# Table tennis ball launcher with two throwing heads

**Who needs it, and why**
- A rental firm hires training equipment to clubs and schools. Its units are rolled between halls, set up by strangers and used hard.
- It wants a floor-standing launcher with two throwing heads, so that one player can practise against two different shots in any order.

**Play**
- Balls of 40.0 to 40.6 mm and 2.7 g; holds 80.
- 60 balls a minute, in any order of heads.
- Ball speed 5 to 25 m/s. Each head gives topspin, backspin and sidespin of either hand.
- Table 2,740 × 1,525 × 760 mm. Balls reach the full width of the far half, from 0.4 m beyond the net to the end line. Direction changes by itself during a drill.
- Each head aims from 15° down to 25° up. Launch height adjusts by at least 140 mm.
- Set and stopped from the player's end.

**Body**
- With the height lowered, at most 1,300 mm high, 600 mm long and 500 mm wide.
- 13 kg.
- Stands on a 10° slope at any setting (IEC 60335-1).
- Takes 15 N sideways from a hand that wheels it about by its upper part, and 100 N leaned on it, without sinking.
- Takes the firm's catch net at the rear: an upright plug 52 × 25 mm, 60 mm long.

**Supply and service**
- 230 V, 200 W, by a detachable cord with an IEC C13 end.
- A feed jam is cleared in two minutes without tools, with all drives off.
- Worn throwing parts are changed at the depot with hand tools.
- Dry, dusty halls.

**Business**
- 3,000 a year.
- Works cost at most €480, with tooling spread over five years.
- The maker is a mid-sized sports equipment firm with its own assembly and machine shop. It buys sheet metal, extrusions, forgings, castings, mouldings, stampings, weldments, prints and electronics nearby.

# The design

## What the table asks of the aim

With the column 100 mm behind the end line, the widest short ball lands 1,870 mm ahead and 762 mm aside. That is 22° from the centre. A pan of 20° each way falls short, so the heads also toe out by 3°. The outer head then crosses the side line 1,617 mm ahead.

A ball at 25 m/s carries ½ × 0.0027 × 25² = 0.84 J, so throwing takes about 1 W at 60 balls a minute. Wheel speed matters, not power.

## One queue or two, and where the balls wait

| Choice | Taken | Alternative | Why it loses |
|---|---|---|---|
| Store | Low hopper; balls are pushed up a riser | Bowl above the heads | About 1,155 mm at the steepest aim + 190 mm of bowl = 1,345 mm, over 1,300 |
| Feed | One feeder, and a gate that picks the head | Two feeders and columns | About 0.9 kg more, for a gate motor of 0.2 kg saved; two places to jam |
| Spin | Two wheels in a barrel that rolls | Three fixed wheels a head | Six motors and drives instead of four |
| Aim | Motor for pan; tilt and roll by hand | Motors throughout | Four more at about 0.4 kg each, against the cost and mass targets |
| Chassis | Aluminium, about 1.3 kg, on a wide stance | Zinc, 1.9 kg heavier | 12.5 + 1.9 = 14.4 kg, over 13; its mass at the floor end would help against tipping, but the stance does that too |

## Lifting balls, and clearing the one that sticks

The hopper holds 6.3 litres × 0.55 fill ÷ 0.0335 litre = about 100 balls. A geared stirrer sweeps its throat. Below, a six-pocket wheel pushes balls round a bend and up.

At full height about 22 balls stand in the riser: 0.6 N, or 0.03 N m at the wheel's 52 mm radius. The worm gearmotor and a 28:84 gear pair give 2 N m, which leaves plenty for friction and stirring. The worm holds the queue, and a leaf pawl holds it while a jam is cleared.

The wheel turns at 75 × 28/84 = 25 rpm, so a pocket takes 0.4 s. The gate's kicker swings 84° at 720°/s; I allow 0.2 s with starting and stopping. Two balls from one head need 0.4 + 0.2 + 0.2 = 0.8 s, or 75 a minute.

A light beam stops the feeder when the top ball reaches the gate, so any column height works. The kicker pushes one branch on by one ball. A pawl holds the other branch. About eight balls in a branch weigh 0.2 N; the motor's 0.6 N m gives 8.8 N at the kicker's foot.

At its current limit the feed wheel can press a stuck ball with 3 ÷ 0.052 = 58 N. So the ball's way beside the wheel has a clear door on two thumb screws, behind a cover on two knob screws. Taking that cover off opens a switch that cuts the drives.

## A column that slides while balls pass through it

The 55 mm outer riser has eight inner ribs, which guide balls and the 45 mm inner riser alike. Lift is 160 mm. Two 14 mm tubes stop the top from turning; one also carries the harness.

A push of 15 N at full height, 225 mm above the clamp, gives 3,375 N mm ÷ 2,157 mm³ = 1.6 MPa in the inner riser. The ball sets its size, not strength. The foot is harder: the deck must hold the riser with 15 × 585 ÷ 41.5 = 210 N. A steel bulkhead therefore ties deck to chassis, beside the moulded base band.

The slit clamp carries about 60 N of upper unit plus 100 N. Its M5 screw at 3 N m pulls about 3 kN. If half reaches the inner riser, it holds 2 × 0.15 × 1,500 = 450 N. A nylon-tipped screw drags on the tube while the clamp is slack. When the nylon wears, the upper unit could drop on a hand, so a spring must carry its 60 N.

## Turning two heads quickly

Two heads of about 1.2 kg at 0.15 m, with the distributor, have about 0.064 kg m². Reaching 100°/s in 0.1 s takes 1.1 N m. The stepper, a 10:1 gearbox and an 18:72 train give 2 N m. The hollow spindle runs in two 50 × 65 × 7 mm bearings, so balls pass through its centre.

Each head tilts from −20° to +30° in a yoke, clamped by a knob against a rubber washer. A coil-spring hose leads balls round the bend. The barrel rolls 90° each way in its ring.

## Gripping the ball

Two 52 mm wheels leave a 38 mm gap, which squeezes the ball by 2.0 to 2.6 mm. At 12,000 rpm the rim runs at 32.7 m/s, leaving 23% for slip at 25 m/s. Each 30 W motor gives 24 mN m. The urethane tyre is moulded through eight holes in its hub's flange, so it stays driven if it grows at speed.

## Materials and processes at 3,000 a year

| Pieces | Material | Process, and what it asks |
|---|---|---|
| Chassis | Aluminium | Die casting: 3 mm walls, ribs, draft |
| Base band, side covers | ABS V0 | Moulding; slides form the band's flat outside |
| Deck, hopper, distributor shells, pod | ABS | Moulding: even walls, drafted posts |
| Ball track, gate channel, wheel guards | PC | Moulding; open ends lean 4° for the tool to shut |
| Pocket wheel, kicker, the other plastic gears | Acetal | Moulding |
| Two pinions | PA6 | Moulding; unlike plastics mesh |
| Swivel housing and lid, yokes, wheel carriers | PA6-GF30 | Moulding; bearing seats are bored |
| Risers, clamp | Aluminium 6063-T6 | Sawn extrusion and tube |
| Spindle, rings, barrels, hubs | Aluminium 6061-T6 | Turning |
| Feed, stirrer and gate shafts | Stainless 303 | Turning |
| Frame plate | Aluminium 5052-H32 | Laser |
| Bulkhead | Galvanised steel | Laser and bending |
| Tyres | TPU | Moulded on the hubs |

Motors, supply, bearings, casters, hoses, sensors and connectors are bought.

## Power, leads and the stop key

One head at rated load, feed, gate, pan and logic take about 5.5 A of the supply's 8.3 A; the rest spins the idle head. The stop key and cover switch lie in the coil loop of one relay, which feeds every drive.

The harness climbs a slim tube to two sockets under the swivel box. From there leads hang in loops for the pan and for each head. A four-metre cord reaches the player's control box.

## Building and servicing

Casters, band, deck and bulkhead go on the chassis. The feeder, supply and board are built on one aluminium plate and slide in from the left. Then come the risers, the swivel unit, the distributor and the heads. Covers and hopper follow.

Each wheel motor sits under a screwed cap and unplugs there.

## Check against the brief

- **80 balls:** met by volume, about 100; to be confirmed by filling.
- **60 a minute:** 75 calculated for one head; to be tested.
- **5 to 25 m/s:** to be tested, above all at low speed, as the motors run without speed feedback.
- **Spin:** met for either head with the other rolled aside. At one tilt, both cannot share the same roll from −90° to −35° or from 80° to 90°, because their motor cans meet. This stays open: the heads must stand further apart, or the buyer must say whether such pairs of shots are needed.
- **Table coverage:** met in direction, with each side's short wide balls from its own head; landing depth to be tested.
- **Tilt and height:** met, −20° to +30° and 160 mm. The height clamp needs a hex key. Safe lowering is missed: once the drag screw's nylon has worn, nothing holds the upper unit while the clamp is slack.
- **Control from the player's end:** partly missed. Speed, direction and stop are at the player's end of a 4 m cord, but height, tilt and roll are set at the launcher. Motors for tilt and roll would add 1.6 kg; the buyer is to be asked whether setting by hand will do. The straight way under the table and up to its top takes about 3.9 m, so the cord has little to spare and must be made longer.
- **Size:** met, about 1,155 mm high at the steepest aim, 514 mm long, 492 mm wide with the casters turned out.
- **13 kg:** estimated 12.5 kg, without leads and cord. A zinc chassis would add 1.9 kg and a steel frame plate 0.9 kg. Leads, cord, the column's spring and the gate's door have the remaining 0.5 kg between them; to be weighed.
- **10° slope:** estimated 12.4° at the worst setting, without the catch net: the centre of mass is 606 mm up and 133 mm inside the tipping edge. The casters stand 390 mm apart at the rear and 254 mm in front; at 340 and 154 mm it would tip at about 9°. The rear pair stands 128 mm behind the riser for the net's sake. With 1.5 kg of net centred over its plug, 1.2 m up, that gives 125 ÷ 672, or 10.5°; 98 mm would give about 8°. The net's true mass is not known, and the margin is thin: the firm must give it, and the rear pair must move further back if it is greater; to be tested with the net on. All four casters have brakes.
- **15 N and 100 N:** column and clamp suffice by calculation. The bulkhead's flanges rely on the band sharing the load; their stress is to be worked out, and the sheet thickened if they would yield. At full height 15 N × 0.92 m = 13.8 N m comes close to the 123 N × 0.133 m = 16.4 N m that tips the launcher if a caster catches; both to be tested.
- **Catch net:** met for fit; the socket is 53 × 26 mm at its floor and 65 mm deep. The lid's hold under the net's weight is to be tested.
- **230 V, 200 W:** 230 V is met; 200 W is not shown. The supply is rated for 200 W output, and at that load its losses take the mains draw over 200 W. The loads above need 5.5 A × 24 V = 132 W plus the idle head; the total with losses is to be worked out, and the drive board must keep it within the limit; mains draw to be tested.
- **Cord:** met, C14 inlet.
- **Jam in two minutes:** at the pocket wheel no tools are needed and the drives are cut; time to be tested. Missed for a jam at the gate, which needs tools. The gate must get a door on thumb screws and a switch in the relay's loop. The pan motor's cover stands closer behind it than a ball is wide, so the door must reach past that cover on both sides, for the ball to be rolled aside and out.
- **Depot repair:** met with hand tools: two screws free a wheel's carrier from the barrel, three its guard, and one set screw the wheel; brush life to be tested.
- **Dust:** the pan bearings are shielded, but the drives are not sealed; to be tested.
- **€480:** not costed. One feeder, hand tilt and roll, four brushed wheel motors and tooled mouldings serve it.

## Next steps

Neither the column's spring nor the gate's door is in the model below; all four steps hold up its release.

1. Choose the column's spring, for 60 N over 160 mm of lift, and work out where it is anchored.
2. Lay out the gate's door and its switch.
3. Weigh and cost the result, and put the questions of hand setting and paired spins to the buyer.
4. Settle the bulkhead's flanges, the mains draw, the cord's length and the net's mass.

design.py (build123d, millimetres) builds the pieces and their assembly, and ends with product, the parts list, where each made piece names the folder of its shop programs. Its other words: bodies: what moves as one, the first standing still; joins: how the copies of a body hold; joints: a tree, each at 0 in the pose drawn; stops: copies that meet at the end of a range; couples: gears, screws, belts and cables; springs: their two ends; cables: drawn only; order: each copy with the way it comes from, and how far; show: about six seconds of the product at work; carries: the load of its use; yearly: how many are made in a year; spec: the ratings, loads, sizes and flows of such a product; drives: what moves each axis; tools: tool points with their payload. Part 1 of 4:

FILE: design.py
"""Twin-head table tennis ball launcher. The origin is on the floor under the riser; the heads throw toward -y."""

from bisect import bisect
from functools import cache
from math import acos, asin, atan2, copysign, cos, degrees, hypot, pi, radians, sin, sqrt, tan

from build123d import *


ADD, CUT = Mode.ADD, Mode.SUBTRACT
DRAFT, WALL, PRESS, RUNNING = 1, 2.5, 0.06, 0.04
CORNER, BOSS_ROOT = 1.2, 0.8  # inside radii: where moulded walls meet, and round a boss behind a face that shows
SHUT_OFF, RUN_ON = 4, 10  # the lean of an open end, on which a mould's halves shut, and the length that is trimmed off there
DOWEL_FIT = 0.02  # holes for m6 dowels are reamed so much under size
SPIGOT_PLAY = 0.12  # across, where a moulded spigot locates another piece
SPIGOT_SLOT = 1.6  # the second of two spigots stands in a slot that is so much longer than wide
SNUG = 0.04  # plugs, light pipes and bushings are so much larger than their seats
BALL_BORE, BALL_WAY = 42, 43
PILOT = {2.2: 1.75, 2.9: 2.3, 3.5: 2.8, 4.2: 3.3, 4.8: 3.9}  # holes for thread-forming screws
COARSE = {3.5: 4.2}  # ISO 273, where screws stand far apart in two mouldings
CLEAR = {2.2: 2.6, 2.9: 3.4, 3: 3.4, 3.5: 4, 4: 4.5, 4.2: 4.7, 4.8: 5.5, 5: 5.5}

# Chassis and casters
CHASSIS_Z, CHASSIS_WALL, SPINE_HALF, SPINE_STEP = 58, 3, 48, 4
CHASSIS_HALF_PLAN = [(SPINE_HALF, -170, 10), (147, -172, 30), (150, -250, 40), (0, -263, 600)]
LEG_HALF_PLAN = [(226, 159, 24), (226, 104, 24), (SPINE_HALF, 30.5, 60)]
CASTERS = [(-195, 128, 0), (195, 128, 0), (-127, -220, 8), (127, -220, 8)]  # x, y, swivel
CASTER_WHEEL, CASTER_TRAIL, CASTER_STUD = 50, 16, 15
CHASSIS_SCREWS = [(x, y) for y in (-222, -30, 96) for x in (-20, 20)]
BULKHEAD_SCREWS, CHASSIS_EARTH = [(-22, 46), (22, 46)], (0, 72)
CHASSIS_PADS, PAD_D, PAD_TOP = [*BULKHEAD_SCREWS, CHASSIS_EARTH], 12, 86  # bare, through the band's floor
CHASSIS_RIBS = ((-195, 145.2), (-150, 46), (-110, 46), (-70, 46), (-30, 46), (12, 49), (66, 78), (98, 78))  # y and half length
CHASSIS_LEG_RIBS = [(side * x, y) for x, y in ((78, 45), (140, 71.5)) for side in (-1, 1)]

# Base: outlines are (y, z), depths are x
BASE_Z, BASE_TOP, BASE_FRONT, BASE_REAR, BASE_HALF = 82, 326, -253, 129, 35
BAND_WALL, BAND_DRAFT = 3.2, 0.5
BAND = [(BASE_FRONT, BASE_Z, 2), (BASE_REAR, BASE_Z, 2), (BASE_REAR, BASE_TOP, 10), (BASE_FRONT, BASE_TOP, 50)]
FRAME_SCREWS = [(-238, 94), (114, 94), (114, 314), (-229, 302)]
COVER_KNOB_SCREWS = [(-236, 198), (114, 198)]
COVER_SCREWS = [(-215, 97), (60, 97), (60, 311), (-212, 280)]
COVER_FACE, STEP_FACE, LOBE_FACE, BULGE_FACE, RIGHT_FACE = -54, -60, -66, -80, 45
STEP = [(-60, 168, 6), (126.5, 168, 6), (126.5, 278, 8), (-60, 278, 6)]
LOBE = [(-258, 106, 66), (126, 106, 9), (126, 181, 9), (-46, 181, 3), (-46, 300, 8), (-168, 304, 8)]
BULGE = [(-162, 214, 38), (-92, 214, 30), (-88, 247, 3), (-44, 247, 9), (-44, 311, 9), (-162, 311, 10)]
VENT_AT, VENT_ROWS, VENT_COLUMNS, VENT_PITCH, VENT_SLOT = (86, 145), 10, 3, (21.5, 5.8), (19.5, 2.8)
COVER_KNOB_AT, COVER_KNOB_D, COVER_KNOB_H, LENS_D, LENS_T = (-124, 253), 58, 9, 44, 1.5
INLET_AT, INLET_BODY, INLET_DEPTH, INLET_PITCH = (126, 0), (27, 47), 24, 40  # (z, x) on the rear wall, IEC 60320 C14
SOCKET_AT, SOCKET_D = (172, -16), 16  # GX16
FRAME_T, FRAME_SPIGOT_D = 2, 7.4
FRAME_X = -BASE_HALF - FRAME_T
SUPPLY_AT, SUPPLY_SIZE, SUPPLY_PITCH = (62, 202), (55, 194, 26), 150
BOARD_AT, BOARD_SIZE, BOARD_PITCH, BOARD_T, STANDOFF_H = (40, 144), (150, 64), (142, 56), 1.6, 8
FRAME_CABLE_HOLES = [(108, 262), (103, 226), (-42, 205)]  # harness, supply and socket, sensor
FRAME_WINDOWS = [(102, 144), (-118, 168)]
BULKHEAD_Y, BULKHEAD_T, BULKHEAD_HALF, BULKHEAD_FLANGE, BULKHEAD_TOP, BULKHEAD_EAR = 27, 1.5, 33, 56, 322.4, 41
HARNESS_TIE = (22, 240)  # (x, z) on the bulkhead
MAINS_COVER_T, MAINS_TONGUES, MAINS_TONGUE_W, MAINS_TONGUE_L = 1.5, (130, 278), 20, 5
EARTH_AT, LUG_T, LUG_L, LOCK_WASHER_T = (101, 188), 0.8, 14, 0.6
BOARD_PLUGS, BOARD_PLUG_Z = {"sensor": 60, "feed": 47, "harness": 15, "cover": -11, "control": -28, "supply": -52}, 5  # along its upper edge
HARNESS_PEGS = [(BOARD_PLUGS["harness"] + side * 11.35, 26.75) for side in (-1, 1)]  # Micro-Fit 3.0, 20 ways

# Deck and column
DECK_TOP, DECK_HALF, DECK_FRONT, DECK_REAR = 376, 34, -204, 118
DECK_POST_D, DECK_LIP_H, TUBE_SOCKET_H = 10.8, 5, 12
NECK_Y, STIRRER_Y, SLIM_YS = -170, -118, (77, 99)
RISER_D, RISER_WALL, RISER_RIBS, RISER_RIB_W = 55, 1.8, 8, 3
INNER_D, INNER_FOOT, INNER_LEAD_IN = 45, 336, (44.4, 4.5)
TUBE_PLAY, RIB_PLAY, CAP_PLAY = 0.3, 0.8, 0.6  # across, for drawn tube: in clamp and sleeve, in the ribs, and round the outer riser
SLIM_D, SLIM_WALL, SLIM_FOOT, SLIM_CHAMFER = 14, 1.5, 155, 0.6
LIFT = 160  # four balls
CLAMP_Z, CLAMP_H, CLAMP_D, CLAMP_EAR, CLAMP_SLIT, CLAMP_SCREW_X = 660, 32, 62, 7, 2.5, -37
CLAMP_SET_ZS, CLAMP_SET_R, CLAMP_CHAMFER = (10, 22), 32.5, 0.6
STIRRER_BOSS_D, STIRRER_BOSS_TOP, STIRRER_WIRE_Z, STIRRER_WIRE_D, WIRE_HOLE = 30, 401, 471, 1.5, 1.55

# Feeder
WHEEL_Z, POCKETS, POCKET_TIP, POCKET_ROOT, POCKET_WIDTH = 168, 6, 60, 33, 14
FEED_R, RISER_BEND = STIRRER_Y - NECK_Y, 70
CHAMBER_R, CHAMBER_HALF, TRACK_TOP, TRACK_HALF = 62, 9, 322, 24
CHANNEL_HALF = TRACK_HALF + 0.4
WAY_HALF, WAY_FLOOR = CHANNEL_HALF - WALL, BALL_WAY / 2
TRACK_SCREWS, TRACK_LUG, TRACK_SPIGOT = [(-200.5, 255), (-185, 119.5), (1, 115), (-30.5, 280)], 4, (7, 1.2)
TRACK_SPIGOTS = (TRACK_SCREWS[1], TRACK_SCREWS[3])
TRACK_PEGS, TRACK_PEG_D = [(NECK_Y, 250), (0, 250)], 5
DOOR_TOP, DOOR_END, DOOR_T, DOOR_SCREWS = 190, -100, 2, [(-199, 178), (-110, 150)]
REED_AT, REED_X, MAGNET, MAGNET_X = (-100, 215), 19.5, (6, 3), 33.5
FEED_MODULE, FEED_TEETH, PINION_TEETH, MITRE_TEETH = 1.5, 84, 28, 16
MOTOR_Z = WHEEL_Z + FEED_MODULE * (FEED_TEETH + PINION_TEETH) / 2
FEED_GEAR_X, FEED_GEAR_W = -32, 7
FEED_SHAFT_D, FEED_FLAT, FEED_BUSH, FEED_BUSH_X = 8, 7, (8, 12, 10), 8.3
STIRRER_BUSH_BORE = 8.05  # E7, for h9 bright bar
GEAR_PIN_X, WHEEL_PIN_X = -21.8, -5.5
MITRE_FRONT, MITRE_BACK, MITRE_PIN, MITRE_HUB = 8.3, 12, 17, 21
FEED_MOTOR_TURN, FEED_MOTOR_PILOT, FEED_MOTOR_HOLES = 32, 12, [(x, y) for x in (-12, 28) for y in (-14, 14)]
FEED_SENSOR_AT, PAWL_Z, PAWL_SEAT, PAWL_FOOT, PAWL_TONGUE, PAWL_T = (-86, 200), 236, 26, 5, 36, 0.2
SENSOR_D, SENSOR_L, SENSOR_SEAT = 6, 12, 6.15
LEAF_T, LEAF_W, LEAF_HEEL, LEAF_FOOT, LEAF_TONGUE, LEAF_ANGLE, LEAF_R, LEAF_HOLE = 0.15, 7, 5, 10, 21, 26, 2, 3.2

# Hopper: rows are (z, half width, front y, rear y, fullness)
HOPPER_ROWS = [(398, 27.5, -197.5, -142.5, 2), (421, 27.9, -197.9, -142.1, 2), (433, 29.5, -199.5, -139, 2),
               (442, 35, -203.5, -128, 2), (449, 46, -209, -104, 2.1), (455, 64, -216, -74, 2.4),
               (463, 83, -227, -55, 2.8), (474, 97, -245, -46.5, 3.1), (489, 106.5, -271, -43, 3.4),
               (505, 111, -297, -41.5, 3.6), (521, 113.5, -314, -40.7, 3.7), (539, 115, -322, -40, 3.8),
               (565, 116.6, -325.6, -39.4, 3.8), (585, 117, -326, -39, 3.8)]
HOPPER_WALL, HOPPER_SECTIONS = 2.8, 40
HOPPER_Z, HOPPER_TOP = HOPPER_ROWS[0][0], HOPPER_ROWS[-1][0]
HOPPER_SPIGOT_D, HOPPER_SPIGOT_H, HOPPER_SCREW_Z = 49, 20, 408
HATCH_Z, HATCH_OPENING, HATCH_SIZE, HATCH_T, HATCH_PITCH = 543, 46, (64, 50), 2, 56
RIM_Z, RIM_TOP, RIM_LIP_Z, RIM_SCREW_Z, RIM_PROUD = 569, 588, 582, 577, 3
HOPPER_GATE_W, RIM_RELIEF = 8, 0.8  # the hopper's gate, on its edge, and the room over its stub

# Swivel unit: heights from the floor of its housing
SWIVEL_Z, SWIVEL_D, SWIVEL_H, SWIVEL_WALL = 727, 90, 62, 3
BOX_HALF, BOX_REAR, BOX_RIM_Z = 36, 112, 44
COLLAR_D, COLLAR_H, SLEEVE_TOP, COLLAR_SCREW_Z = 61, 12, 9, -6
BEARING, BEARING_ZS, BEARING_BOSS_D, BEARING_SHOULDER = (50, 65, 7), (19, 37), 72.4, 62.5  # 6810
SPACER_GROOVE = (57, 5.15)  # diameter and width
CIRCLIP_GROOVE, CIRCLIP_SLOT, CIRCLIP_T, CIRCLIP_LUG = 47, 2.15, 2, 6.9  # DIN 471, for a shaft of 50
PAN_MODULE, PAN_TEETH, IDLER_TEETH, PAN_PINION_TEETH, PAN_GEAR_Z, PAN_GEAR_W = 1, 72, 50, 18, 54, 8
IDLER_Y = PAN_MODULE * (PAN_TEETH + IDLER_TEETH) / 2
STEPPER_Y = IDLER_Y + PAN_MODULE * (IDLER_TEETH + PAN_PINION_TEETH) / 2
IDLER_SEAT, IDLER_HUB_TOP, IDLER_POST_D = 52, 58, 8
IDLER_GATE_AT, IDLER_GATE_D = (-10, 0), 3
PAN_RANGE, PAN_OVERRUN, PAN_STOP_R, PAN_STOP_Z = 20, 3, 31, 49
SPINDLE_FOOT, TURNTABLE_Z, TURNTABLE_T, TURNTABLE_D, TURNTABLE_PCD = 12, 65, 6, 110, 60
SPINDLE_NECK, SPINDLE_FLANGE, SPINDLE_BACKLASH, SPINDLE_LEAD_IN, COUNTERSINK = 54, 69, 0.08, (45, 4), 9.2
SLIM_SEAT = 22
LID_TOP, LID_SKIRT, LID_HALF, LID_REAR, LID_T = 69.5, 56, 40, 160, 3
NET_SOCKET = (30, 150, 183)  # half width, front y, rear y
LID_SCREWS = [(x, y) for y in (78, 98) for x in (-31, 31)]
LID_CUPS, LID_CUP_SLOT = LID_SCREWS[2:], 1
LID_POST_D, MOTOR_COVER_H, MOTOR_COVER_SCREWS = 8.5, 72, [(-16, 127), (16, 127)]
STEPPER_PCD, STEPPER_PILOT, STEPPER_SHAFT, STEPPER_LEAD_AT = 28, 22, (6, 5.5), (23, 100)  # NEMA 17 with a 36 mm planetary gearbox
PAN_SENSOR_AT, PAN_SENSOR_Z = (16, 68), 41
BOX_SOCKETS = [(-25, 54, 12), (25, 52, 4)]  # x, y and ways
CLIP_SCREW = (47, 48)
GROMMET_D, GROMMET_BORE, CORD_D, LEAD, LEAD_GRIP_D = 12, 9, 6, 3.2, 6

# Distributor: outlines are (x, height above its floor), depths go forward
DIST_Z = SWIVEL_Z + TURNTABLE_Z + TURNTABLE_T
DIST_HALF, DIST_H, DIST_DEPTH, DIST_CORNER, DIST_EDGE, DIST_WALL = 114, 137, 38, 22, 8, 3
HEAD_X = 70
BRANCH_R, CROSS_V, CROSS_ROOM, STEM_FLARE, STEM_R = 60, 30, 5, 14, 6
GATE_V, GATE_SWING, GATE_OVERRUN, GATE_SHAFT_D, GATE_FLAT, GATE_BUSH, TAIL_BUSH = 78, 42, 6, 8, 7, (8, 12, 10), (5, 8, 4)
KICKER_ORBIT, KICKER_FOOT, KICKER_W, KICKER_T, KICKER_HUB_D, KICKER_HUB_HALF = 68.5, (32, 4, 1.5), 10, 14, 14, 8.1
GATE_MOTOR_V, GATE_MOTOR_W, GATE_MOTOR_PCD, GATE_SET_W = 71, 38, 31, 27.5
BEAM_AT, GATE_PAWL_AT, GATE_PAWL_ANGLE = (0, CROSS_V + 7), (15.5, 20), 36
SHELL_SCREWS, SHELL_SPIGOT_D, CHANNEL_LUG, SHELL_SEAT = [(-82, 28), (82, 28), (-36, 121), (36, 121)], 6.2, 3, 7
SHELL_SPIGOTS, LUG_HOLE = (SHELL_SCREWS[2], SHELL_SCREWS[1]), 5.5
DIST_SCREWS = [(x, y) for y in (-29, 29) for x in (-40, 40)]
FRONT_GROMMETS, FLOOR_GROMMETS = [(-71, 110), (71, 110)], [(-68, -20), (68, -20)]
PANEL_LINE, PANEL_SEAM = (91, 11, 127), 103
POD_V, POD_DISC_D, POD_DISC_W, POD_HALF, POD_H, POD_W = 59, 108, 64, 37.5, 70, 122
POD_VENTS, POD_VENT_PITCH, POD_VENT_SPAN, NAME_PLATE, NAME_PLATE_T = 9, 4.4, (67, 91), 53, 0.5
POD_SCREWS = [(-43, POD_V), (43, POD_V), (0, POD_V + 43)]

# Yokes and heads
TOE_OUT, TILT, TILT_RANGE, ROLL_RANGE = 3, 11, (-20, 30), 90
YOKE_HALF, YOKE_DEPTH, YOKE_T, ARM_IN, ARM_OUT, ARM_BOSS_D = 46.5, 40, 6, 36, 46, 38
PIVOT_Y, PIVOT_Z, PIVOT_D, PIVOT_IN, TILT_STOP_R = -50, 90, 10, 26.5, 12.5
ARM, ARM_ROOT_R = [(-14, 4, 0), (32, 4, 0), (-42, 96, 0), (-48, 92, 0)], 1
TRIM, TRIM_T = [(-13.5, 8.5, 1.5), (25.5, 8.5, 1.5), (-49.5, 101.5, 5)], 1.5
YOKE_SCREWS = [(x, y) for y in (-29, 29) for x in (-27, 27)]
HOSE_D, HOSE_RIB, HOSE_SOCKET_TOP, HOSE_END = 48, 3.5, 19, -2.5
HOSE_SEAT = HOSE_D + 0.3
RING_D, RING_FLAT, RING_REAR, RING_FRONT, RING_ROUND = 76, 35, -10, 28, 8
BARREL_D, BARREL_REAR, MUZZLE, GROOVE_S, GROOVE_W, GROOVE_D = 50, 11.5, 124, 20, 5.2, 47
KEEPER_ANGLE, KEEPER_DOG, KEEPER_L = 28, (3.5, 2.5), 12  # to each side of the lock screw
TILT_KNOB_D, TILT_KNOB_H = 48, 14
STUD_TIP, STUD_RELIEF, STUD_RELIEF_D, STUD_COLLAR, STUD_TOP = -21.5, (-12, -9.5), 6.4, (16, 2.5), 12.3  # from the arm's outer face
WHEEL_S, WHEEL_D, WHEEL_W, WHEEL_GAP = 85, 52, 16, 38
WHEEL_T = (WHEEL_D + WHEEL_GAP) / 2
WHEEL_SLOT, LEAF_S, LEAF_SLOT_W, LEAF_FLAT = (19, 38), 37, 8, 24.7
CARRIER_SCREW_S, CARRIER_SEAT = (60, 88), 31
PLATE_IN, PLATE_OUT, BLOCK_OUT, CUP_FLOOR, CAN_D, CAN_END, GUARD_R, GUARD_END = 22, 26.5, 33.5, 11, 50, 60.5, 35, -16
GUARD_WALL, GUARD_MOUTH = 2, -4
GUARD_SCREWS = [(-31.7, 1.5), (31.7, 1.5), (0, 31.7)]
CAP_PCD, CAP_VENT_PCD, WHEEL_MOTOR_PITCH, WHEEL_SHAFT_D = 42, 20, 25, 3.17
HUB_D, HUB_BORE, HUB_SPAN, HUB_NOSE, HUB_SET_W, TYRE_SLEEVE = 18, 3.2, (-13, 6), (9, 1), -9.5, 5
HUB_FLANGE_D, HUB_FLANGE_HALF, HUB_KEYS, HUB_KEY_PCD, HUB_KEY_D = 29, 1, 8, 23, 3  # inside the tyre's web

# Control box: x across, y up its face, z out of it
CONTROL_AT, CONTROL_TURN, CONTROL_LEAN = (-280, -169), -30, 30
CONTROL_HALF, CONTROL_L, CONTROL_H, CONTROL_BOARD_Z = 83, 131, 36, 22.9
OVERLAY, OVERLAY_T, FILM_T = (74, 8, 124.5), 0.25, 0.25
DIGITS, DIGIT_WINDOW = [(x, y) for x in (-60, 44) for y in (106, 79, 52)], (12, 17.5)
COUNTER_AT, COUNTER_WINDOW, BAR_AT, BAR_WINDOW = (-5, 106), (38.6, 17.5), (0, 68), (25, 4)
LANDING_XS = [11.6 * k for k in range(-5, 6)]
ROUND_KEYS = [*[(x, y) for x in (-43, 61) for y in (112, 101, 85, 74, 57, 46)], (23, 112), (23, 101), (-18, 84), (7, 84),
              (-20, 68), (20, 68), *[(x, 27) for x in LANDING_XS]]
STOP_KEY = (0, 50, 18, 10)
LONG_KEYS, KEY_D, KEY_TOP, SWITCH_H = [STOP_KEY, (-19, 39.5, 13, 8), (19, 39.5, 13, 8)], 7.4, 37.6, 5
LAMPS, LAMP_D = [(-18, 92.6), (7, 92.6), (0, 60), (18, 49), *[(x, 18.4) for x in LANDING_XS]], 3
LIGHT_PIPE_L = 10
CONTROL_BOARD = (77, 15.5, 118)  # half width, lower y, upper y
CONTROL_BOARD_SCREWS = [(-72, 22), (72, 22), (-72, 92), (72, 92), (-31, 57), (32, 91)]
BACK_SCREWS = [(x, y) for y in (11, 121.5) for x in (-70, 70)]
BACK_T, BACK_FRONT, STAND_Y, STAND_HALF, HANGER_X, HANGER_SPAN, HANGER_H = 1.5, 3.5, 131, 55, 86, (42, 98), 22
STAND_H = STAND_Y * tan(radians(CONTROL_LEAN))
CONTROL_GROMMET_Z, CONTROL_PLUG_AT, DIGIT_H = 12, (-5, 82), 8
BUZZER_AT, SOUND_HOLE_D = (30, 58), 2.5


# ---------------------------------------------------------------- sketches and features

def rect(x0, x1, y0, y1, r=0):
    return [(x0, y0, r), (x1, y0, r), (x1, y1, r), (x0, y1, r)]


def centred(x, y, w, h, r=0):
    return rect(x - w / 2, x + w / 2, y - h / 2, y + h / 2, r)


def mirrored(half):
    """The whole outline from its right half."""
    return half + [(-x, y, r) for x, y, r in reversed(half) if x]


def polar(r, angle, at=(0, 0)):
    return at[0] + r * cos(radians(angle)), at[1] + r * sin(radians(angle))


def circle_of(count, pcd, first=0):
    return [polar(pcd / 2, first + 360 * k / count) for k in range(count)]


def grid(at, dx, dy):
    return [(at[0] + i * dx / 2, at[1] + j * dy / 2) for j in (-1, 1) for i in (-1, 1)]


def turns(corners):
    """Each corner with its radius and the directions of the sides that reach and leave it."""
    points = [Vector(x, y) for x, y, _ in corners]
    for k, point in enumerate(points):
        yield point, corners[k][2], (point - points[k - 1]).normalized(), (points[(k + 1) % len(points)] - point).normalized()


def outline(corners):
    """A sketch of straight sides and tangent arcs, from corners (x, y, radius) counter-clockwise."""
    bends = []
    for point, r, come, go in turns(corners):
        half = acos(come.dot(go)) / 2
        reach = r * tan(half)
        bends.append((point - come * reach, point + (go - come).normalized() * (r / cos(half) - r), point + go * reach, r))
    edges = []
    for k, (start, middle, end, r) in enumerate(bends):
        edges.append(Edge.make_line(bends[k - 1][2], start))
        if r:
            edges.append(Edge.make_three_point_arc(start, middle, end))
    return Face(Wire(edges))


def inset(corners, by):
    moved = []
    for point, r, come, go in turns(corners):
        spot = point + Vector(-come.Y - go.Y, come.X + go.X) * (by / (1 + come.dot(go)))
        moved.append((spot.X, spot.Y, r and max(r - copysign(1, come.cross(go).Z) * by, 0.5)))
    return moved


def drafted(corners, z0, z1, draft=DRAFT, edge=0, plane=Plane.XY):
    """A solid that narrows from z0 to z1 by its draft, with its far edge rounded."""
    near = plane.offset(z0) * outline(corners)
    if draft:
        far = plane.offset(z1) * outline(inset(corners, abs(z1 - z0) * tan(radians(draft))))
        solid = Solid.make_loft([near.outer_wire(), far.outer_wire()], ruled=True)
    else:
        solid = Solid.extrude(near, plane.z_dir * (z1 - z0))
    return solid.fillet(edge, edges_at(solid, z1, plane)) if edge else solid


def edges_at(shape, z, plane=Plane.XY):
    return [e for e in shape.edges() if all(abs(plane.to_local_coords(e @ t).Z - z) < 1e-3 for t in (0, 0.5, 1))]


def tapered(at, d, z0, z1, draft=DRAFT, plane=Plane.XY, edge=0):
    """A round post that narrows from z0 to z1, with its far edge rounded."""
    foot = Plane(plane.from_local_coords((*at, z0)), x_dir=plane.x_dir, z_dir=plane.z_dir * copysign(1, z1 - z0))
    high = abs(z1 - z0)
    post = Solid.make_cone(d / 2, d / 2 - high * tan(radians(draft)), high, foot) if draft else Solid.make_cylinder(d / 2, high, foot)
    return post.fillet(edge, edges_at(post, z1, plane)) if edge else post


def pad(corners, z0, z1, draft=DRAFT, edge=0, plane=Plane.XY):
    add(drafted(corners, z0, z1, draft, edge, plane))


def pocket(corners, z0, z1, draft=DRAFT, edge=0, plane=Plane.XY):
    add(drafted(corners, z0, z1, draft, edge, plane), mode=CUT)


def bosses(points, d, z0, z1, draft=DRAFT, plane=Plane.XY, edge=0):
    add([tapered(at, d, z0, z1, draft, plane, edge) for at in points])


def holes(points, d, z0, z1, draft=0, plane=Plane.XY, edge=0):
    add([tapered(at, d, z0, z1, draft, plane, edge) for at in points], mode=CUT)


def spigot_seats(spigots, d, z0, z1, longer=SPIGOT_SLOT):
    """A round hole for the first of two spigots, and for the second a slot that points at it."""
    hole, slot = spigots
    holes([hole], d, z0, z1)
    along = Plane((*slot, 0), x_dir=(slot[0] - hole[0], slot[1] - hole[1], 0), z_dir=(0, 0, 1))
    x, r = longer / 2, d / 2
    ends = [Edge.make_three_point_arc((side * x, -side * r), (side * (x + r), 0), (side * x, side * r)) for side in (-1, 1)]
    flanks = [Edge.make_line((side * x, side * r), (-side * x, side * r)) for side in (-1, 1)]
    extrude(along.offset(z0) * Face(Wire(ends + flanks)), z1 - z0, dir=(0, 0, 1), mode=CUT)


def blend(builder, r=CORNER, where=lambda middle: True):
    """Rounds the root of what was last added."""
    fillet([root for root in builder.edges(Select.NEW) if where(root @ 0.5)], r)


def pilots(points, screw, z0, z1, plane=Plane.XY):
    """Cored holes for thread-forming screws."""
    holes(points, PILOT[screw] + 0.1, z0, z1, 0.55, plane)


def rib(a, b, thick, z0, z1, draft=0.6, plane=Plane.XY):
    across = degrees(atan2(b[1] - a[1], b[0] - a[0])) + 90
    pad([(*polar(side * thick / 2, across, end), 0) for end, side in ((a, -1), (b, -1), (b, 1), (a, 1))], z0, z1, draft, plane=plane)


def turned(profile, mode=ADD):
    """Revolves corners (diameter, z) or (diameter, z, radius) about Z."""
    revolve(Plane.XZ * outline([(p[0] / 2, p[1], p[2] if len(p) > 2 else 0) for p in profile]), Axis.Z, mode=mode)


def radial(angle, z=0):
    """A plane whose normal points out from the Z axis."""
    return Plane((0, 0, z), x_dir=(0, 0, 1), z_dir=(*polar(1, angle), 0))


def flatted(d, across):
    """The section of a shaft with a flat toward +x."""
    x = across - d / 2
    y = sqrt(d * d / 4 - x * x)
    return Face(Wire([Edge.make_three_point_arc((x, y), (-d / 2, 0), (x, -y)), Edge.make_line((x, -y), (x, y))]))


def gear(module, teeth, backlash, phase=0, lay=lambda r, angle: polar(r, angle), count=None):
    """Involute teeth, 20 degrees. A tooth points to +x, or `phase` pitches further; `lay` maps them onto a cone."""
    pitch = module * teeth / 2
    base, tip, root = pitch * cos(radians(20)), pitch + module, pitch - 1.25 * module
    involute = lambda r: tan(acos(min(base / r, 1))) - acos(min(base / r, 1))
    half = lambda r: degrees((pi * module / 2 - backlash) / (2 * pitch) + involute(pitch) - involute(r))
    flank, edges = (max(base, root), pitch, tip), []
    for k in range(count or teeth):
        middle, step = (k + phase) * 360 / teeth, 360 / teeth
        rise, fall = ([lay(r, middle + side * half(r)) for r in flank] for side in (-1, 1))
        feet = lay(root, middle - half(root)), lay(root, middle + half(root)), lay(root, middle + step - half(root))
        edges += [Edge.make_three_point_arc(*rise), Edge.make_line(rise[2], fall[2]), Edge.make_three_point_arc(*fall[::-1]), Edge.make_line(*feet[1:])]
        if root < base:
            edges += [Edge.make_line(feet[0], rise[0]), Edge.make_line(fall[0], feet[1])]
    return Face(Wire(edges))


ORIGIN = [(0, 0)]
UPRIGHT = Plane.ZX  # in a piece drawn as (y, z): sketches are (x, y), depths are z
REARWARD = Plane.YZ  # in a piece drawn as (y, z): sketches are (z, x), depths are y
LEVEL = Plane((0, 0, 0), x_dir=(1, 0, 0), z_dir=(0, 1, 0))  # in a piece drawn as (x, z): sketches are (x, y), depths are z


# ---------------------------------------------------------------- chassis and base

CHASSIS = mirrored(CHASSIS_HALF_PLAN[::-1] + LEG_HALF_PLAN[::-1])
SPINE_NOTCH = [(-160, CHASSIS_Z - 1, 0), (-10, CHASSIS_Z - 1, 0), (-16, CHASSIS_Z + SPINE_STEP, 0), (-153, CHASSIS_Z + SPINE_STEP, 0)]


@cache
def make_chassis(drilled=True):
    """One ribbed aluminium die casting: splayed rear legs, spine and front foot."""
    under, stems = BASE_Z - CHASSIS_WALL, [c[:2] for c in CASTERS]
    with BuildPart() as chassis:
        pad(CHASSIS, CHASSIS_Z, BASE_Z, 2, edge=6)
        pocket(inset(CHASSIS, CHASSIS_WALL), CHASSIS_Z, under, 2.5, edge=3)
        for y, reach in CHASSIS_RIBS:
            rib((-reach, y), (reach, y), CHASSIS_WALL, under + 1, CHASSIS_Z + 7, 1.5)
        for x, y in CHASSIS_LEG_RIBS:
            rib((x, y), (x, 156.8), CHASSIS_WALL, under + 1, CHASSIS_Z + 6.5, 1.5)
        rib((0, -258.5), (0, 156.8), CHASSIS_WALL, under + 1, CHASSIS_Z + 8, 1.5)
        rib((-223.5, 128), (223.5, 128), CHASSIS_WALL, under + 1, CHASSIS_Z + 6, 1.5)
        bosses(stems, 17, under + 1, CHASSIS_Z, 2)
        bosses(CHASSIS_SCREWS + CHASSIS_PADS, 11.5, under + 1, CHASSIS_Z + 5, 2.5)
        bosses(CHASSIS_PADS, PAD_D, BASE_Z, PAD_TOP, 2)
        pocket(SPINE_NOTCH, -SPINE_HALF - 2, SPINE_HALF + 2, 0, plane=Plane.YZ)
        holes(stems, 6, CHASSIS_Z, CHASSIS_Z + 17, 2.5)
        holes(CHASSIS_SCREWS, 4, CHASSIS_Z + 5, CHASSIS_Z + 17, 3)
        holes(CHASSIS_PADS, 4, CHASSIS_Z + 5, CHASSIS_Z + 20, 3)
        if drilled:
            holes(stems, 8, CHASSIS_Z, CHASSIS_Z + CASTER_STUD + 2)
            holes(stems, 6.8, CHASSIS_Z, CHASSIS_Z + CASTER_STUD + 4.5)
            holes(CHASSIS_SCREWS + CHASSIS_PADS, 5, CHASSIS_Z, PAD_TOP)
    return chassis.part


@cache
def make_base_band():
    """The ring between the side covers. Slides form its outside, so that deck and chassis sit on flat faces."""
    posts, top, tie_end = FRAME_SCREWS + COVER_KNOB_SCREWS, BASE_TOP - 2 * BAND_WALL, BASE_HALF - 2
    ties = [(-238, 84), (114, 84), (114, 324), (-236.5, 309.5), (BASE_FRONT + 2, 198), (BASE_REAR - 2, 198)]
    with BuildPart() as band:
        pad(BAND, -BASE_HALF, BASE_HALF, 0)
        for side in (-1, 1):
            pocket(inset(BAND, BAND_WALL), side * BASE_HALF, 0, BAND_DRAFT)
        for side in (-1, 1):
            bosses(posts, 10.8, 0, side * BASE_HALF, 0.6)
            for post, tie in zip(posts, ties):
                rib(post, tie, 2.8, 0, side * tie_end)
            holes(posts, 4.1, side * BASE_HALF, 0, 0.5)
        fillet([root for root in band.edges() if abs(abs((root @ 1 - root @ 0).Z) - tie_end) < 0.01], BOSS_ROOT)
        bosses(COVER_KNOB_SCREWS, FRAME_SPIGOT_D, -BASE_HALF, FRAME_X)  # they locate the frame plate
        holes(COVER_KNOB_SCREWS, 4.1, -BASE_HALF, FRAME_X)
        holes(COVER_KNOB_SCREWS, 6, BASE_HALF, BASE_HALF - 8)
        pad(inset(DECK, WALL + SPIGOT_PLAY / 2), BASE_TOP, BASE_TOP + DECK_LIP_H, plane=UPRIGHT)  # the lip that the deck is cemented to
        pocket(inset(DECK, WALL + 2.2), BASE_TOP + DECK_LIP_H, BASE_TOP, edge=1, plane=UPRIGHT)
        bosses([(0, 0), (0, NECK_Y)], RISER_D + 5.6, BASE_TOP - 1, BASE_TOP + TUBE_SOCKET_H, plane=UPRIGHT)  # sockets of riser and neck
        blend(band, BOSS_ROOT, lambda at: at.Y < BASE_TOP + 0.01)
        holes([(0, 0), (0, NECK_Y)], RISER_D + 0.3, BASE_TOP + TUBE_SOCKET_H, BASE_TOP, 0.55, UPRIGHT)
        holes(BULKHEAD_SCREWS, DECK_POST_D, BASE_TOP, top, plane=UPRIGHT)
        holes([(0, 0), (0, NECK_Y)], BALL_WAY + 1, BASE_TOP, top, plane=UPRIGHT)
        holes([(0, y) for y in SLIM_YS], SLIM_D + 0.4, BASE_TOP, top, plane=UPRIGHT)
        bosses([(0, STIRRER_Y)], FEED_BUSH[1] + 5, BASE_TOP - 1, BASE_TOP + FEED_BUSH[2], plane=UPRIGHT)
        blend(band)
        holes([(0, STIRRER_Y)], FEED_BUSH[1] - PRESS, BASE_TOP + FEED_BUSH[2], BASE_TOP, plane=UPRIGHT)
        holes([(0, STIRRER_Y)], FEED_SHAFT_D + 0.8, BASE_TOP, top, plane=UPRIGHT)
        holes(CHASSIS_SCREWS, CLEAR[5], BASE_Z, BASE_Z + 2 * BAND_WALL, plane=UPRIGHT)
        holes(CHASSIS_PADS, PAD_D + 0.6, BASE_Z, BASE_Z + 2 * BAND_WALL, plane=UPRIGHT)
        rear = BASE_REAR, BASE_REAR - 1.5 * BAND_WALL
        pocket(INLET_OPENING, *rear, plane=REARWARD)
        holes([SOCKET_AT], SOCKET_D + 0.4, *rear, 1, plane=REARWARD)
        holes(INLET_SCREWS, CLEAR[3], *rear, plane=REARWARD)
    return band.part


INLET_OPENING = centred(*INLET_AT, INLET_BODY[0] + 0.6, INLET_BODY[1] + 0.6, 1)
INLET_SCREWS = [(INLET_AT[0] + side * INLET_PITCH / 2, INLET_AT[1]) for side in (-1, 1)]
COVER = inset([(y, max(z, BASE_Z + 1.5), max(r, 4)) for y, z, r in BAND], 0.5)


@cache
def left_cover_body(wall=0):
    """The cover's steps as one solid, less a wall all round. Outside, each step is blended into those under it."""
    with BuildPart() as body:
        for corners, face, edge in ((COVER, COVER_FACE, 8), (STEP, STEP_FACE, 5), (LOBE, LOBE_FACE, 7), (BULGE, BULGE_FACE, 7)):
            pad(inset([(y, z, max(r, edge + 1) if r > 3 else r) for y, z, r in corners], wall), -BASE_HALF, face + wall, edge=edge - wall)
            if face != COVER_FACE and not wall:
                blend(body, where=lambda at: at.Z < FRAME_X)
    return body.part


@cache
def make_left_cover():
    with BuildPart() as cover:
        add(left_cover_body())
        add(left_cover_body(WALL), mode=CUT)
        bosses(COVER_SCREWS, 8, COVER_FACE + 2, FRAME_X)
        pilots(COVER_SCREWS, 3.5, FRAME_X, COVER_FACE + WALL)
        with BuildSketch(Plane.XY.offset(LOBE_FACE)):
            with Locations(VENT_AT), GridLocations(*VENT_PITCH, VENT_COLUMNS, VENT_ROWS):
                SlotOverall(*VENT_SLOT)
        extrude(amount=WALL + 0.5, mode=CUT)
        holes([COVER_KNOB_AT], CLEAR[3], BULGE_FACE, BULGE_FACE + 2 * WALL)
    return cover.part


def right_cover_body(wall=0):
    return drafted(inset([(y, z, max(r, 9)) for y, z, r in COVER], 0.5 + wall), BASE_HALF, RIGHT_FACE - wall, edge=7 - wall)


@cache
def make_right_cover():
    """A plain tray that comes off to clear a jam."""
    with BuildPart() as cover:
        add(right_cover_body())
        add(right_cover_body(WALL), mode=CUT)
        for y in range(-180, 100, 60):
            rib((y, BASE_Z + 8), (y, BASE_TOP - 8), 1.6, RIGHT_FACE - 2, BASE_HALF + 2)
        bosses(COVER_KNOB_SCREWS, 10, RIGHT_FACE - 2, BASE_HALF)
        bosses([REED_AT], MAGNET[0] + 3.6, RIGHT_FACE - 2, MAGNET_X)
        holes(COVER_KNOB_SCREWS, CLEAR[5], BASE_HALF, RIGHT_FACE)
        holes([REED_AT], SENSOR_SEAT, MAGNET_X, MAGNET_X + MAGNET[1])
        holes([REED_AT], MAGNET[0] - 1, MAGNET_X, RIGHT_FACE - WALL, 1)
    return cover.part


@cache
def make_cover_knob():
    d, h = COVER_KNOB_D, COVER_KNOB_H
    with BuildPart() as knob:
        turned([(d - 4, 0), (d, 0), (d - 0.6, h, 2.5), (LENS_D + 0.4, h), (LENS_D + 0.3, h - LENS_T), (0, h - LENS_T),
                (0, 0), (8.4, 0), (8.7, h - LENS_T - 1.8), (LENS_D + 4, h - LENS_T - 1.8), (LENS_D + 4.2, h - 2), (d - 4.4, h - 2)])
        holes(ORIGIN, 4, 0, 5)
    return knob.part


@cache
def make_knob_lens():
    with BuildPart() as lens:
        with BuildSketch():
            Circle(LENS_D / 2)
        extrude(amount=LENS_T)
    return lens.part


MOTOR_AT = (STIRRER_Y, MOTOR_Z)
FEED_MOTOR_SCREWS = [polar(hypot(x, y), FEED_MOTOR_TURN + degrees(atan2(y, x)), MOTOR_AT) for x, y in FEED_MOTOR_HOLES]
SUPPLY_SCREWS = [(SUPPLY_AT[0], SUPPLY_AT[1] + side * SUPPLY_PITCH / 2) for side in (-1, 1)]
BOARD_SCREWS = grid(BOARD_AT, *BOARD_PITCH)


@cache
def make_frame_plate():
    """Carries feeder, supply and drive board, and braces the band. A hole and a slot each locate it and the track."""
    with BuildPart() as plate:
        with BuildSketch():
            add(outline(inset([(y, z, max(r, 12)) for y, z, r in BAND], 6)))
            for points, d in ((FRAME_SCREWS, CLEAR[4.8]), (COVER_SCREWS + TRACK_SCREWS, CLEAR[3.5]), (FEED_MOTOR_SCREWS + SUPPLY_SCREWS, CLEAR[3]),
                              (BOARD_SCREWS, 4.2), ([EARTH_AT], CLEAR[4]), ([MOTOR_AT], FEED_MOTOR_PILOT + 0.1), (FRAME_CABLE_HOLES, GROMMET_D),
                              (FRAME_WINDOWS, 18)):
                with Locations(points):
                    Circle(d / 2, mode=CUT)
            for (hole, slot), d in ((COVER_KNOB_SCREWS, FRAME_SPIGOT_D + SPIGOT_PLAY), (TRACK_PEGS, TRACK_PEG_D - 0.25 + SPIGOT_PLAY)):
                with Locations(hole):
                    Circle(d / 2, mode=CUT)
                with Locations(slot):
                    SlotOverall(d + 3, d, mode=CUT)
        extrude(amount=FRAME_T)
    return plate.part


BULKHEAD_BACK = BULKHEAD_Y + BULKHEAD_T
BULKHEAD_SIDE = rect(0, BULKHEAD_EAR, PAD_TOP + 8, BULKHEAD_TOP - 8, 3)  # (x, z): it reaches into the right cover
TONGUE_SLOTS = [centred(BASE_HALF + MAINS_COVER_T / 2, z, MAINS_COVER_T + 0.5, MAINS_TONGUE_W + 1) for z in MAINS_TONGUES]
TIE_HOLES = [(HARNESS_TIE[0] + side * 6, HARNESS_TIE[1]) for side in (-1, 1)]


@cache
def make_bulkhead():
    """Ties the deck to the chassis, so that the mast can't rock, and walls off the mains bay."""
    t, low, high = BULKHEAD_T, PAD_TOP, BULKHEAD_TOP
    with BuildPart() as bulkhead:
        pad([(BULKHEAD_Y, low, 2 * t), (BULKHEAD_FLANGE, low, 0), (BULKHEAD_FLANGE, low + t, 0), (BULKHEAD_BACK, low + t, t), (BULKHEAD_BACK, high - t, t),
             (BULKHEAD_FLANGE, high - t, 0), (BULKHEAD_FLANGE, high, 0), (BULKHEAD_Y, high, 2 * t)], -BULKHEAD_HALF, BULKHEAD_HALF, 0, plane=Plane.YZ)
        pad(BULKHEAD_SIDE, -BULKHEAD_BACK, -BULKHEAD_Y, 0, plane=Plane.XZ)
        for slot in TONGUE_SLOTS:
            pocket(slot, -BULKHEAD_BACK, -BULKHEAD_Y, 0, plane=Plane.XZ)
        holes(TIE_HOLES, 4, -BULKHEAD_BACK, -BULKHEAD_Y, plane=Plane.XZ)
        holes(BULKHEAD_SCREWS, CLEAR[5], low, high)
    return bulkhead.part


MAINS_FRONT = BULKHEAD_BACK + 0.3
MAINS_COVER = [(MAINS_FRONT, BASE_Z + 5.5, 2), (BASE_REAR - 4.5, BASE_Z + 5.5, 6), (BASE_REAR - 4.5, BASE_TOP - 4.5, 6), (MAINS_FRONT, BASE_TOP - 4.5, 2),
               *[(MAINS_FRONT - out * MAINS_TONGUE_L, z + side * MAINS_TONGUE_W / 2, 1.5 * out) for z in MAINS_TONGUES[::-1]
                 for out, side in ((0, 1), (1, 1), (1, -1), (0, -1))]]
MAINS_COVER_SCREWS = FRAME_SCREWS[1:3]
MAINS_COVER_HOLES = [*[(at, CLEAR[4.8]) for at in MAINS_COVER_SCREWS], (COVER_KNOB_SCREWS[1], 11)]


@cache
def make_mains_cover():
    """Shuts the mains bay behind the right cover."""
    with BuildPart() as cover:
        pad(MAINS_COVER, 0, MAINS_COVER_T, 0)
        for at, d in MAINS_COVER_HOLES:
            holes([at], d, 0, MAINS_COVER_T)
    return cover.part


DECK = [(-DECK_HALF, DECK_FRONT, DECK_HALF - 0.5), (DECK_HALF, DECK_FRONT, DECK_HALF - 0.5), (DECK_HALF, DECK_REAR, 24), (-DECK_HALF, DECK_REAR, 24)]


@cache
def make_deck():
    """Cemented to the band, it closes a box round the riser's foot; two posts reach through the band to the bulkhead."""
    under, bush = DECK_TOP - WALL, STIRRER_BOSS_TOP - FEED_BUSH[2]
    tubes, slims, stirrer = [(0, 0), (0, NECK_Y)], [(0, y) for y in SLIM_YS], [(0, STIRRER_Y)]
    with BuildPart() as deck:
        pad(DECK, BASE_TOP, DECK_TOP, edge=3)
        bosses(stirrer, STIRRER_BOSS_D, under, STIRRER_BOSS_TOP, 2)
        blend(deck)
        fillet(edges_at(deck.part, STIRRER_BOSS_TOP), 1.5)
        bosses(slims[1:], SLIM_D + 5, under, DECK_TOP + 7)
        pocket(inset(DECK, WALL), BASE_TOP, under, edge=1)
        holes(stirrer, STIRRER_BOSS_D - 2 * WALL, under - 1, STIRRER_BOSS_TOP - WALL, 2, edge=1)
        bosses(tubes, RISER_D + 8, under + 1, DECK_TOP - 4.5, 0)  # collars and bosses
        bosses(slims, SLIM_D + 5, under + 1, DECK_TOP - 22, 0.6)
        blend(deck, BOSS_ROOT)
        bosses(stirrer, FEED_BUSH[1] + 5, STIRRER_BOSS_TOP - 1, bush - 2)
        bosses(BULKHEAD_SCREWS, DECK_POST_D, under + 1, BULKHEAD_TOP, 0.6)
        blend(deck, BOSS_ROOT)
        holes(tubes, RISER_D + 0.3, DECK_TOP, DECK_TOP - 5, 1)
        holes(slims, SLIM_D + 0.8, DECK_TOP + 7, DECK_TOP - 22, 0.52)
        holes(stirrer, FEED_BUSH[1] - PRESS, STIRRER_BOSS_TOP, bush)
        holes(stirrer, FEED_SHAFT_D + 0.8, bush, DECK_TOP)
        pilots(BULKHEAD_SCREWS, 4.8, BULKHEAD_TOP, under)
    return deck.part


# ---------------------------------------------------------------- feeder

WHEEL_AT = (STIRRER_Y, WHEEL_Z)


def track_outline(half, top):
    """Down from the hopper, round the wheel and up to the riser."""
    low = WHEEL_Z - FEED_R
    return [(NECK_Y - half, top, 0), (NECK_Y - half, low - half, FEED_R + half), (half, low - half, RISER_BEND + half), (half, top, 0),
            (-half, top, 0), (-half, low + half, RISER_BEND - half), (NECK_Y + half, low + half, FEED_R - half), (NECK_Y + half, top, 0)]


def open_ends(low, high, side):
    """The room between the open ends of a ball way's half; they lean away from its joint face."""
    return drafted(rect(-TRACK_TOP, TRACK_TOP, low, high), 0, side * BALL_WAY, SHUT_OFF)


def track_body(side, wall):
    """The ball's way, run on past its ends, and the pocket wheel's chamber, plus a wall."""
    with BuildPart() as body:
        pad(track_outline(WAY_HALF + wall, TRACK_TOP + RUN_ON), 0, side * (WAY_FLOOR + wall), edge=CORNER + wall)
        bosses([WHEEL_AT], 2 * (CHAMBER_R + wall), 0, side * (CHAMBER_HALF + wall), edge=CORNER + wall)
        if wall == WALL:
            blend(body, where=lambda at: side * at.Z > 1)
    return body.part


def pawl_pad(plane):
    pad(rect(-LEAF_HEEL - 1, PAWL_FOOT - 1, -5.5, 5.5, 1), TRACK_HALF - 1, PAWL_SEAT, plane=plane)


def pawl_window(plane):
    """The hole for a pawl's insert, and the window that its tongue reaches through."""
    holes(ORIGIN, 4, 0, PAWL_SEAT, plane=plane)
    pocket(rect(PAWL_FOOT, PAWL_FOOT + PAWL_TONGUE + 3, -4.5, 4.5, 1), TRACK_HALF, TRACK_HALF - 4, plane=plane)


TRACK_PAWL = Plane((0, PAWL_Z, 0), x_dir=(0, 1, 0), z_dir=(0, 0, 1))
DOOR_X, DOOR_FRONT, DOOR_FOOT = BALL_WAY / 2, DOOR_SCREWS[0][0] - 6, WHEEL_Z - FEED_R - CHANNEL_HALF
DOOR = [(DOOR_FRONT, DOOR_TOP, 3), (DOOR_FRONT, DOOR_FOOT, FEED_R + CHANNEL_HALF), (DOOR_END, DOOR_FOOT, 3), (DOOR_END, WHEEL_Z - 11, 3),
        (STIRRER_Y - 11, WHEEL_Z - 11, 8), (STIRRER_Y - 11, DOOR_TOP, 3)]
DOORWAY = rect(DOOR_FRONT - 2, DOOR_END + 0.3, DOOR_FOOT - 2, DOOR_TOP + 0.3)

def track_half(side):
    """The left half stands on the frame plate; the right one has the pawl, the sensors and the doorway."""
    bush_end, (spigot, spigot_h) = FEED_BUSH_X + FEED_BUSH[2] - 0.3, TRACK_SPIGOT
    with BuildPart() as track:
        add(track_body(side, WALL) & open_ends(0, TRACK_TOP, side))
        bosses([WHEEL_AT], FEED_BUSH[1] + 5, side * CHAMBER_HALF, side * bush_end)
        bosses(TRACK_SCREWS, 14, 0, TRACK_LUG if side > 0 else -3)
        if side < 0:
            bosses(TRACK_SCREWS, 8, 0, -BASE_HALF, 0.6)
            bosses(TRACK_SPIGOTS, spigot, 0, spigot_h)
            bosses(TRACK_PEGS, TRACK_PEG_D, 1 - TRACK_HALF, FRAME_X, 0.6)
        else:
            bosses([FEED_SENSOR_AT], SENSOR_D + 4.5, CHAMBER_HALF, 16)
            bosses([REED_AT], SENSOR_D + 4.5, CHAMBER_HALF, REED_X + 6)
            bosses(DOOR_SCREWS, 10, 0, DOOR_X, 0.6)
            rib(DOOR_SCREWS[0], (NECK_Y, DOOR_SCREWS[0][1]), 6, 0, DOOR_X)
            pawl_pad(TRACK_PAWL)
        add(track_body(side, 0), mode=CUT)
        holes([WHEEL_AT], FEED_BUSH[1] - PRESS, 0, side * bush_end)
        if side < 0:
            for end in (spigot_h, -BASE_HALF):
                holes(TRACK_SCREWS, 3, end, -BASE_HALF / 2, 0.5)
        else:
            holes(TRACK_SCREWS, COARSE[3.5], 0, TRACK_LUG)
            spigot_seats(TRACK_SPIGOTS, spigot + SPIGOT_PLAY, 0, spigot_h + 0.2)
            holes([FEED_SENSOR_AT], SENSOR_SEAT, 0, 16)
            holes([REED_AT], SENSOR_SEAT, REED_X + 6, REED_X)
            holes([REED_AT], SENSOR_D - 1, REED_X, CHAMBER_HALF + WALL, 1)
            pawl_window(TRACK_PAWL)
            pocket(DOORWAY, TRACK_HALF + 1, DOOR_X)
            add(drafted(track_outline(WAY_HALF, TRACK_TOP), 0, DOOR_X) & drafted(DOORWAY, 0, DOOR_X, 0), mode=CUT)  # square edges under the door
            holes(DOOR_SCREWS, 5, DOOR_X, DOOR_X - 8)
            holes(DOOR_SCREWS[:1], 5.4, 0, DOOR_X - 10, 0.6)
    return track.part


@cache
def make_left_track():
    return track_half(-1)


@cache
def make_right_track():
    return track_half(1)


@cache
def make_jam_door():
    """The clear wall of the ball's way round the pocket wheel. With it off, a stuck ball lifts out, and the pawl holds the riser's queue."""
    with BuildPart() as door:
        pad(DOOR, 0, DOOR_T, 0)
        holes(DOOR_SCREWS, CLEAR[4], 0, DOOR_T)
    return door.part


STAR = [(*polar(reach, 360 * k / POCKETS + angle), r) for k in range(POCKETS)
        for reach, angle, r in ((POCKET_ROOT, -11, 11), (POCKET_TIP, -3.6, 3), (POCKET_TIP, 3.6, 3), (POCKET_ROOT, 11, 11))]
STAR_CORE = [(x, y, max(r, CORNER + 0.4)) for x, y, r in inset(STAR, 2.3)]


@cache
def make_pocket_wheel():
    half, hub = POCKET_WIDTH / 2, FEED_BUSH_X - 0.2
    with BuildPart() as wheel:
        pad(STAR, -half, half)
        pocket(STAR_CORE, half, -half + 3, edge=CORNER)
        bosses(ORIGIN, 21, -half + 4, -hub)
        bosses(ORIGIN, 14, -half + 1, hub)
        blend(wheel)
        holes(ORIGIN, FEED_SHAFT_D + 0.05, -hub, hub)
        pocket(rect(-8.5, 8.5, -1.55, 1.55), -hub, WHEEL_PIN_X + 1.55, 0)  # takes the cross pin
    return wheel.part


@cache
def make_feed_gear(drilled=True):
    rim, hub = FEED_MODULE * FEED_TEETH - 10, -FEED_BUSH_X - FEED_BUSH[2] - 0.2 - FEED_GEAR_X
    with BuildPart() as wheel:
        extrude(gear(FEED_MODULE, FEED_TEETH, 0.15), FEED_GEAR_W, dir=(0, 0, 1))
        holes(ORIGIN, rim, FEED_GEAR_W, 3, 2)
        bosses(ORIGIN, 15.5, 2, hub)
        holes(circle_of(6, 70), 26, 3.5, 0, 1)
        holes(ORIGIN, FEED_SHAFT_D + 0.05, 0, hub)
        if drilled:
            holes(ORIGIN, 3, -9, 9, plane=radial(0, GEAR_PIN_X - FEED_GEAR_X))
    return wheel.part


@cache
def make_feed_pinion():
    with BuildPart() as pinion:
        extrude(gear(FEED_MODULE, PINION_TEETH, 0.15, phase=0.5), FEED_GEAR_W, dir=(0, 0, 1))
        holes(ORIGIN, FEED_MODULE * PINION_TEETH - 10, FEED_GEAR_W, 3, 2)
        bosses(ORIGIN, 14, 2, -MITRE_HUB - FEED_GEAR_X)
        extrude(flatted(FEED_SHAFT_D - PRESS, FEED_FLAT - PRESS), 20, dir=(0, 0, 1), mode=CUT)
    return pinion.part


@cache
def make_mitre_gear(drilled=True):
    """Its origin is the apex of the pitch cone."""
    slant, pitch = sqrt(0.5), FEED_MODULE * MITRE_TEETH / 2
    lay = lambda r, angle: polar(r * slant * MITRE_BACK / (pitch - (r - pitch / slant) * slant), angle / slant)
    back = gear(FEED_MODULE, MITRE_TEETH / slant, 0.2, lay=lay, count=MITRE_TEETH)
    with BuildPart() as mitre:
        loft([Pos(0, 0, z) * back.transform_geometry(Matrix([[s, 0, 0, 0], [0, s, 0, 0], [0, 0, 1, 0]]))
              for z, s in ((MITRE_BACK, 1), (MITRE_FRONT, MITRE_FRONT / MITRE_BACK))], ruled=True)
        bosses(ORIGIN, 14.5, MITRE_BACK, MITRE_HUB)
        extrude(flatted(FEED_SHAFT_D - PRESS, FEED_FLAT - PRESS), MITRE_HUB, dir=(0, 0, 1), mode=CUT)
        if drilled:
            holes(ORIGIN, 2, -8, 8, plane=radial(0, MITRE_PIN))
    return mitre.part


CLIP_GROOVE, CLIP_SLOT, CLIP_T = 6, 0.8, 0.7  # DIN 6799
FEED_SHAFT_SPAN, FEED_CLIP_X = (FEED_GEAR_X, 22), FEED_BUSH_X + FEED_BUSH[2] + 0.1
ROD_SPAN, ROD_FLAT_TOP, WIRE_SET_DEPTH = (MOTOR_Z + MITRE_FRONT, STIRRER_WIRE_Z + 5), MOTOR_Z + MITRE_HUB, 6.5
ROD_CLIP_ZS = (BASE_TOP - BAND_WALL - 0.8 - CLIP_T, STIRRER_BOSS_TOP)


def plain_shaft(d, z0, z1, grooves=()):
    turned([(0, z0), (d - 1, z0), (d, z0 + 0.5), (d, z1 - 0.5), (d - 1, z1), (0, z1)])
    for z in grooves:
        turned([(CLIP_GROOVE, z), (d + 1, z), (d + 1, z + CLIP_SLOT), (CLIP_GROOVE, z + CLIP_SLOT)], CUT)


@cache
def make_feed_shaft():
    with BuildPart() as shaft:
        plain_shaft(FEED_SHAFT_D - RUNNING, *FEED_SHAFT_SPAN, [FEED_CLIP_X])
        for x in (GEAR_PIN_X, WHEEL_PIN_X):
            holes(ORIGIN, 3 - DOWEL_FIT, -5, 5, plane=radial(0, x))
    return shaft.part


@cache
def make_stirrer_rod():
    with BuildPart() as rod:
        plain_shaft(FEED_SHAFT_D, *ROD_SPAN, ROD_CLIP_ZS)
        pocket(rect(FEED_FLAT - FEED_SHAFT_D / 2, 6, -6, 6), ROD_SPAN[0], ROD_FLAT_TOP, 0)
        holes(ORIGIN, 2 - DOWEL_FIT, -5, 5, plane=radial(0, MOTOR_Z + MITRE_PIN))
        holes(ORIGIN, WIRE_HOLE, -5, 5, plane=radial(90, STIRRER_WIRE_Z))
        holes(ORIGIN, 3, ROD_SPAN[1], ROD_SPAN[1] - WIRE_SET_DEPTH)
        holes(ORIGIN, 2.5, ROD_SPAN[1], ROD_SPAN[1] - WIRE_SET_DEPTH - 1)
    return rod.part


STIRRER_TAIL, STIRRER_ARM, STIRRER_BEND, STIRRER_R, STIRRER_TIP = 6, 30, 45, 5, 22


@cache
def make_stirrer_wire():
    with BuildPart() as wire:
        with BuildLine(Plane.YZ) as path:
            Line((STIRRER_TAIL, 0), (-STIRRER_ARM, 0))
            CenterArc((-STIRRER_ARM, STIRRER_R), STIRRER_R, -90, -STIRRER_BEND)
            PolarLine(polar(STIRRER_R, -90 - STIRRER_BEND, (-STIRRER_ARM, STIRRER_R)), STIRRER_TIP, 180 - STIRRER_BEND)
        with BuildSketch(Plane.XZ.offset(-STIRRER_TAIL)):
            Circle(STIRRER_WIRE_D / 2)
        sweep(path=path.line)
    return wire.part


def spring_leaf(foot, tongue, t):
    """A tongue that stands free in the ball's way, with no preload, until a ball bends it aside."""
    lean = radians(LEAF_ANGLE)
    knee = foot + t * tan(lean / 2)
    tip = polar(tongue, -LEAF_ANGLE, (foot, 0))
    with BuildPart() as leaf:
        pad([(-LEAF_HEEL, 0, 0), (foot, 0, LEAF_R), (*tip, 0), (*polar(t, 90 - LEAF_ANGLE, tip), 0), (knee, t, LEAF_R + t), (-LEAF_HEEL, t, 0)],
            -LEAF_W / 2, LEAF_W / 2, 0, plane=Plane.XZ)
        holes(ORIGIN, LEAF_HOLE, 0, t)
    return leaf.part


@cache
def make_track_pawl():
    """Lets balls pass one way. One props the riser's queue when the jam door is off or the feeder runs back, and one each branch's queue."""
    return spring_leaf(PAWL_FOOT, PAWL_TONGUE, PAWL_T)


@cache
def make_ball_leaf():
    """Keeps the next ball from rolling into the wheels of a head that points down."""
    return spring_leaf(LEAF_FOOT, LEAF_TONGUE, LEAF_T)
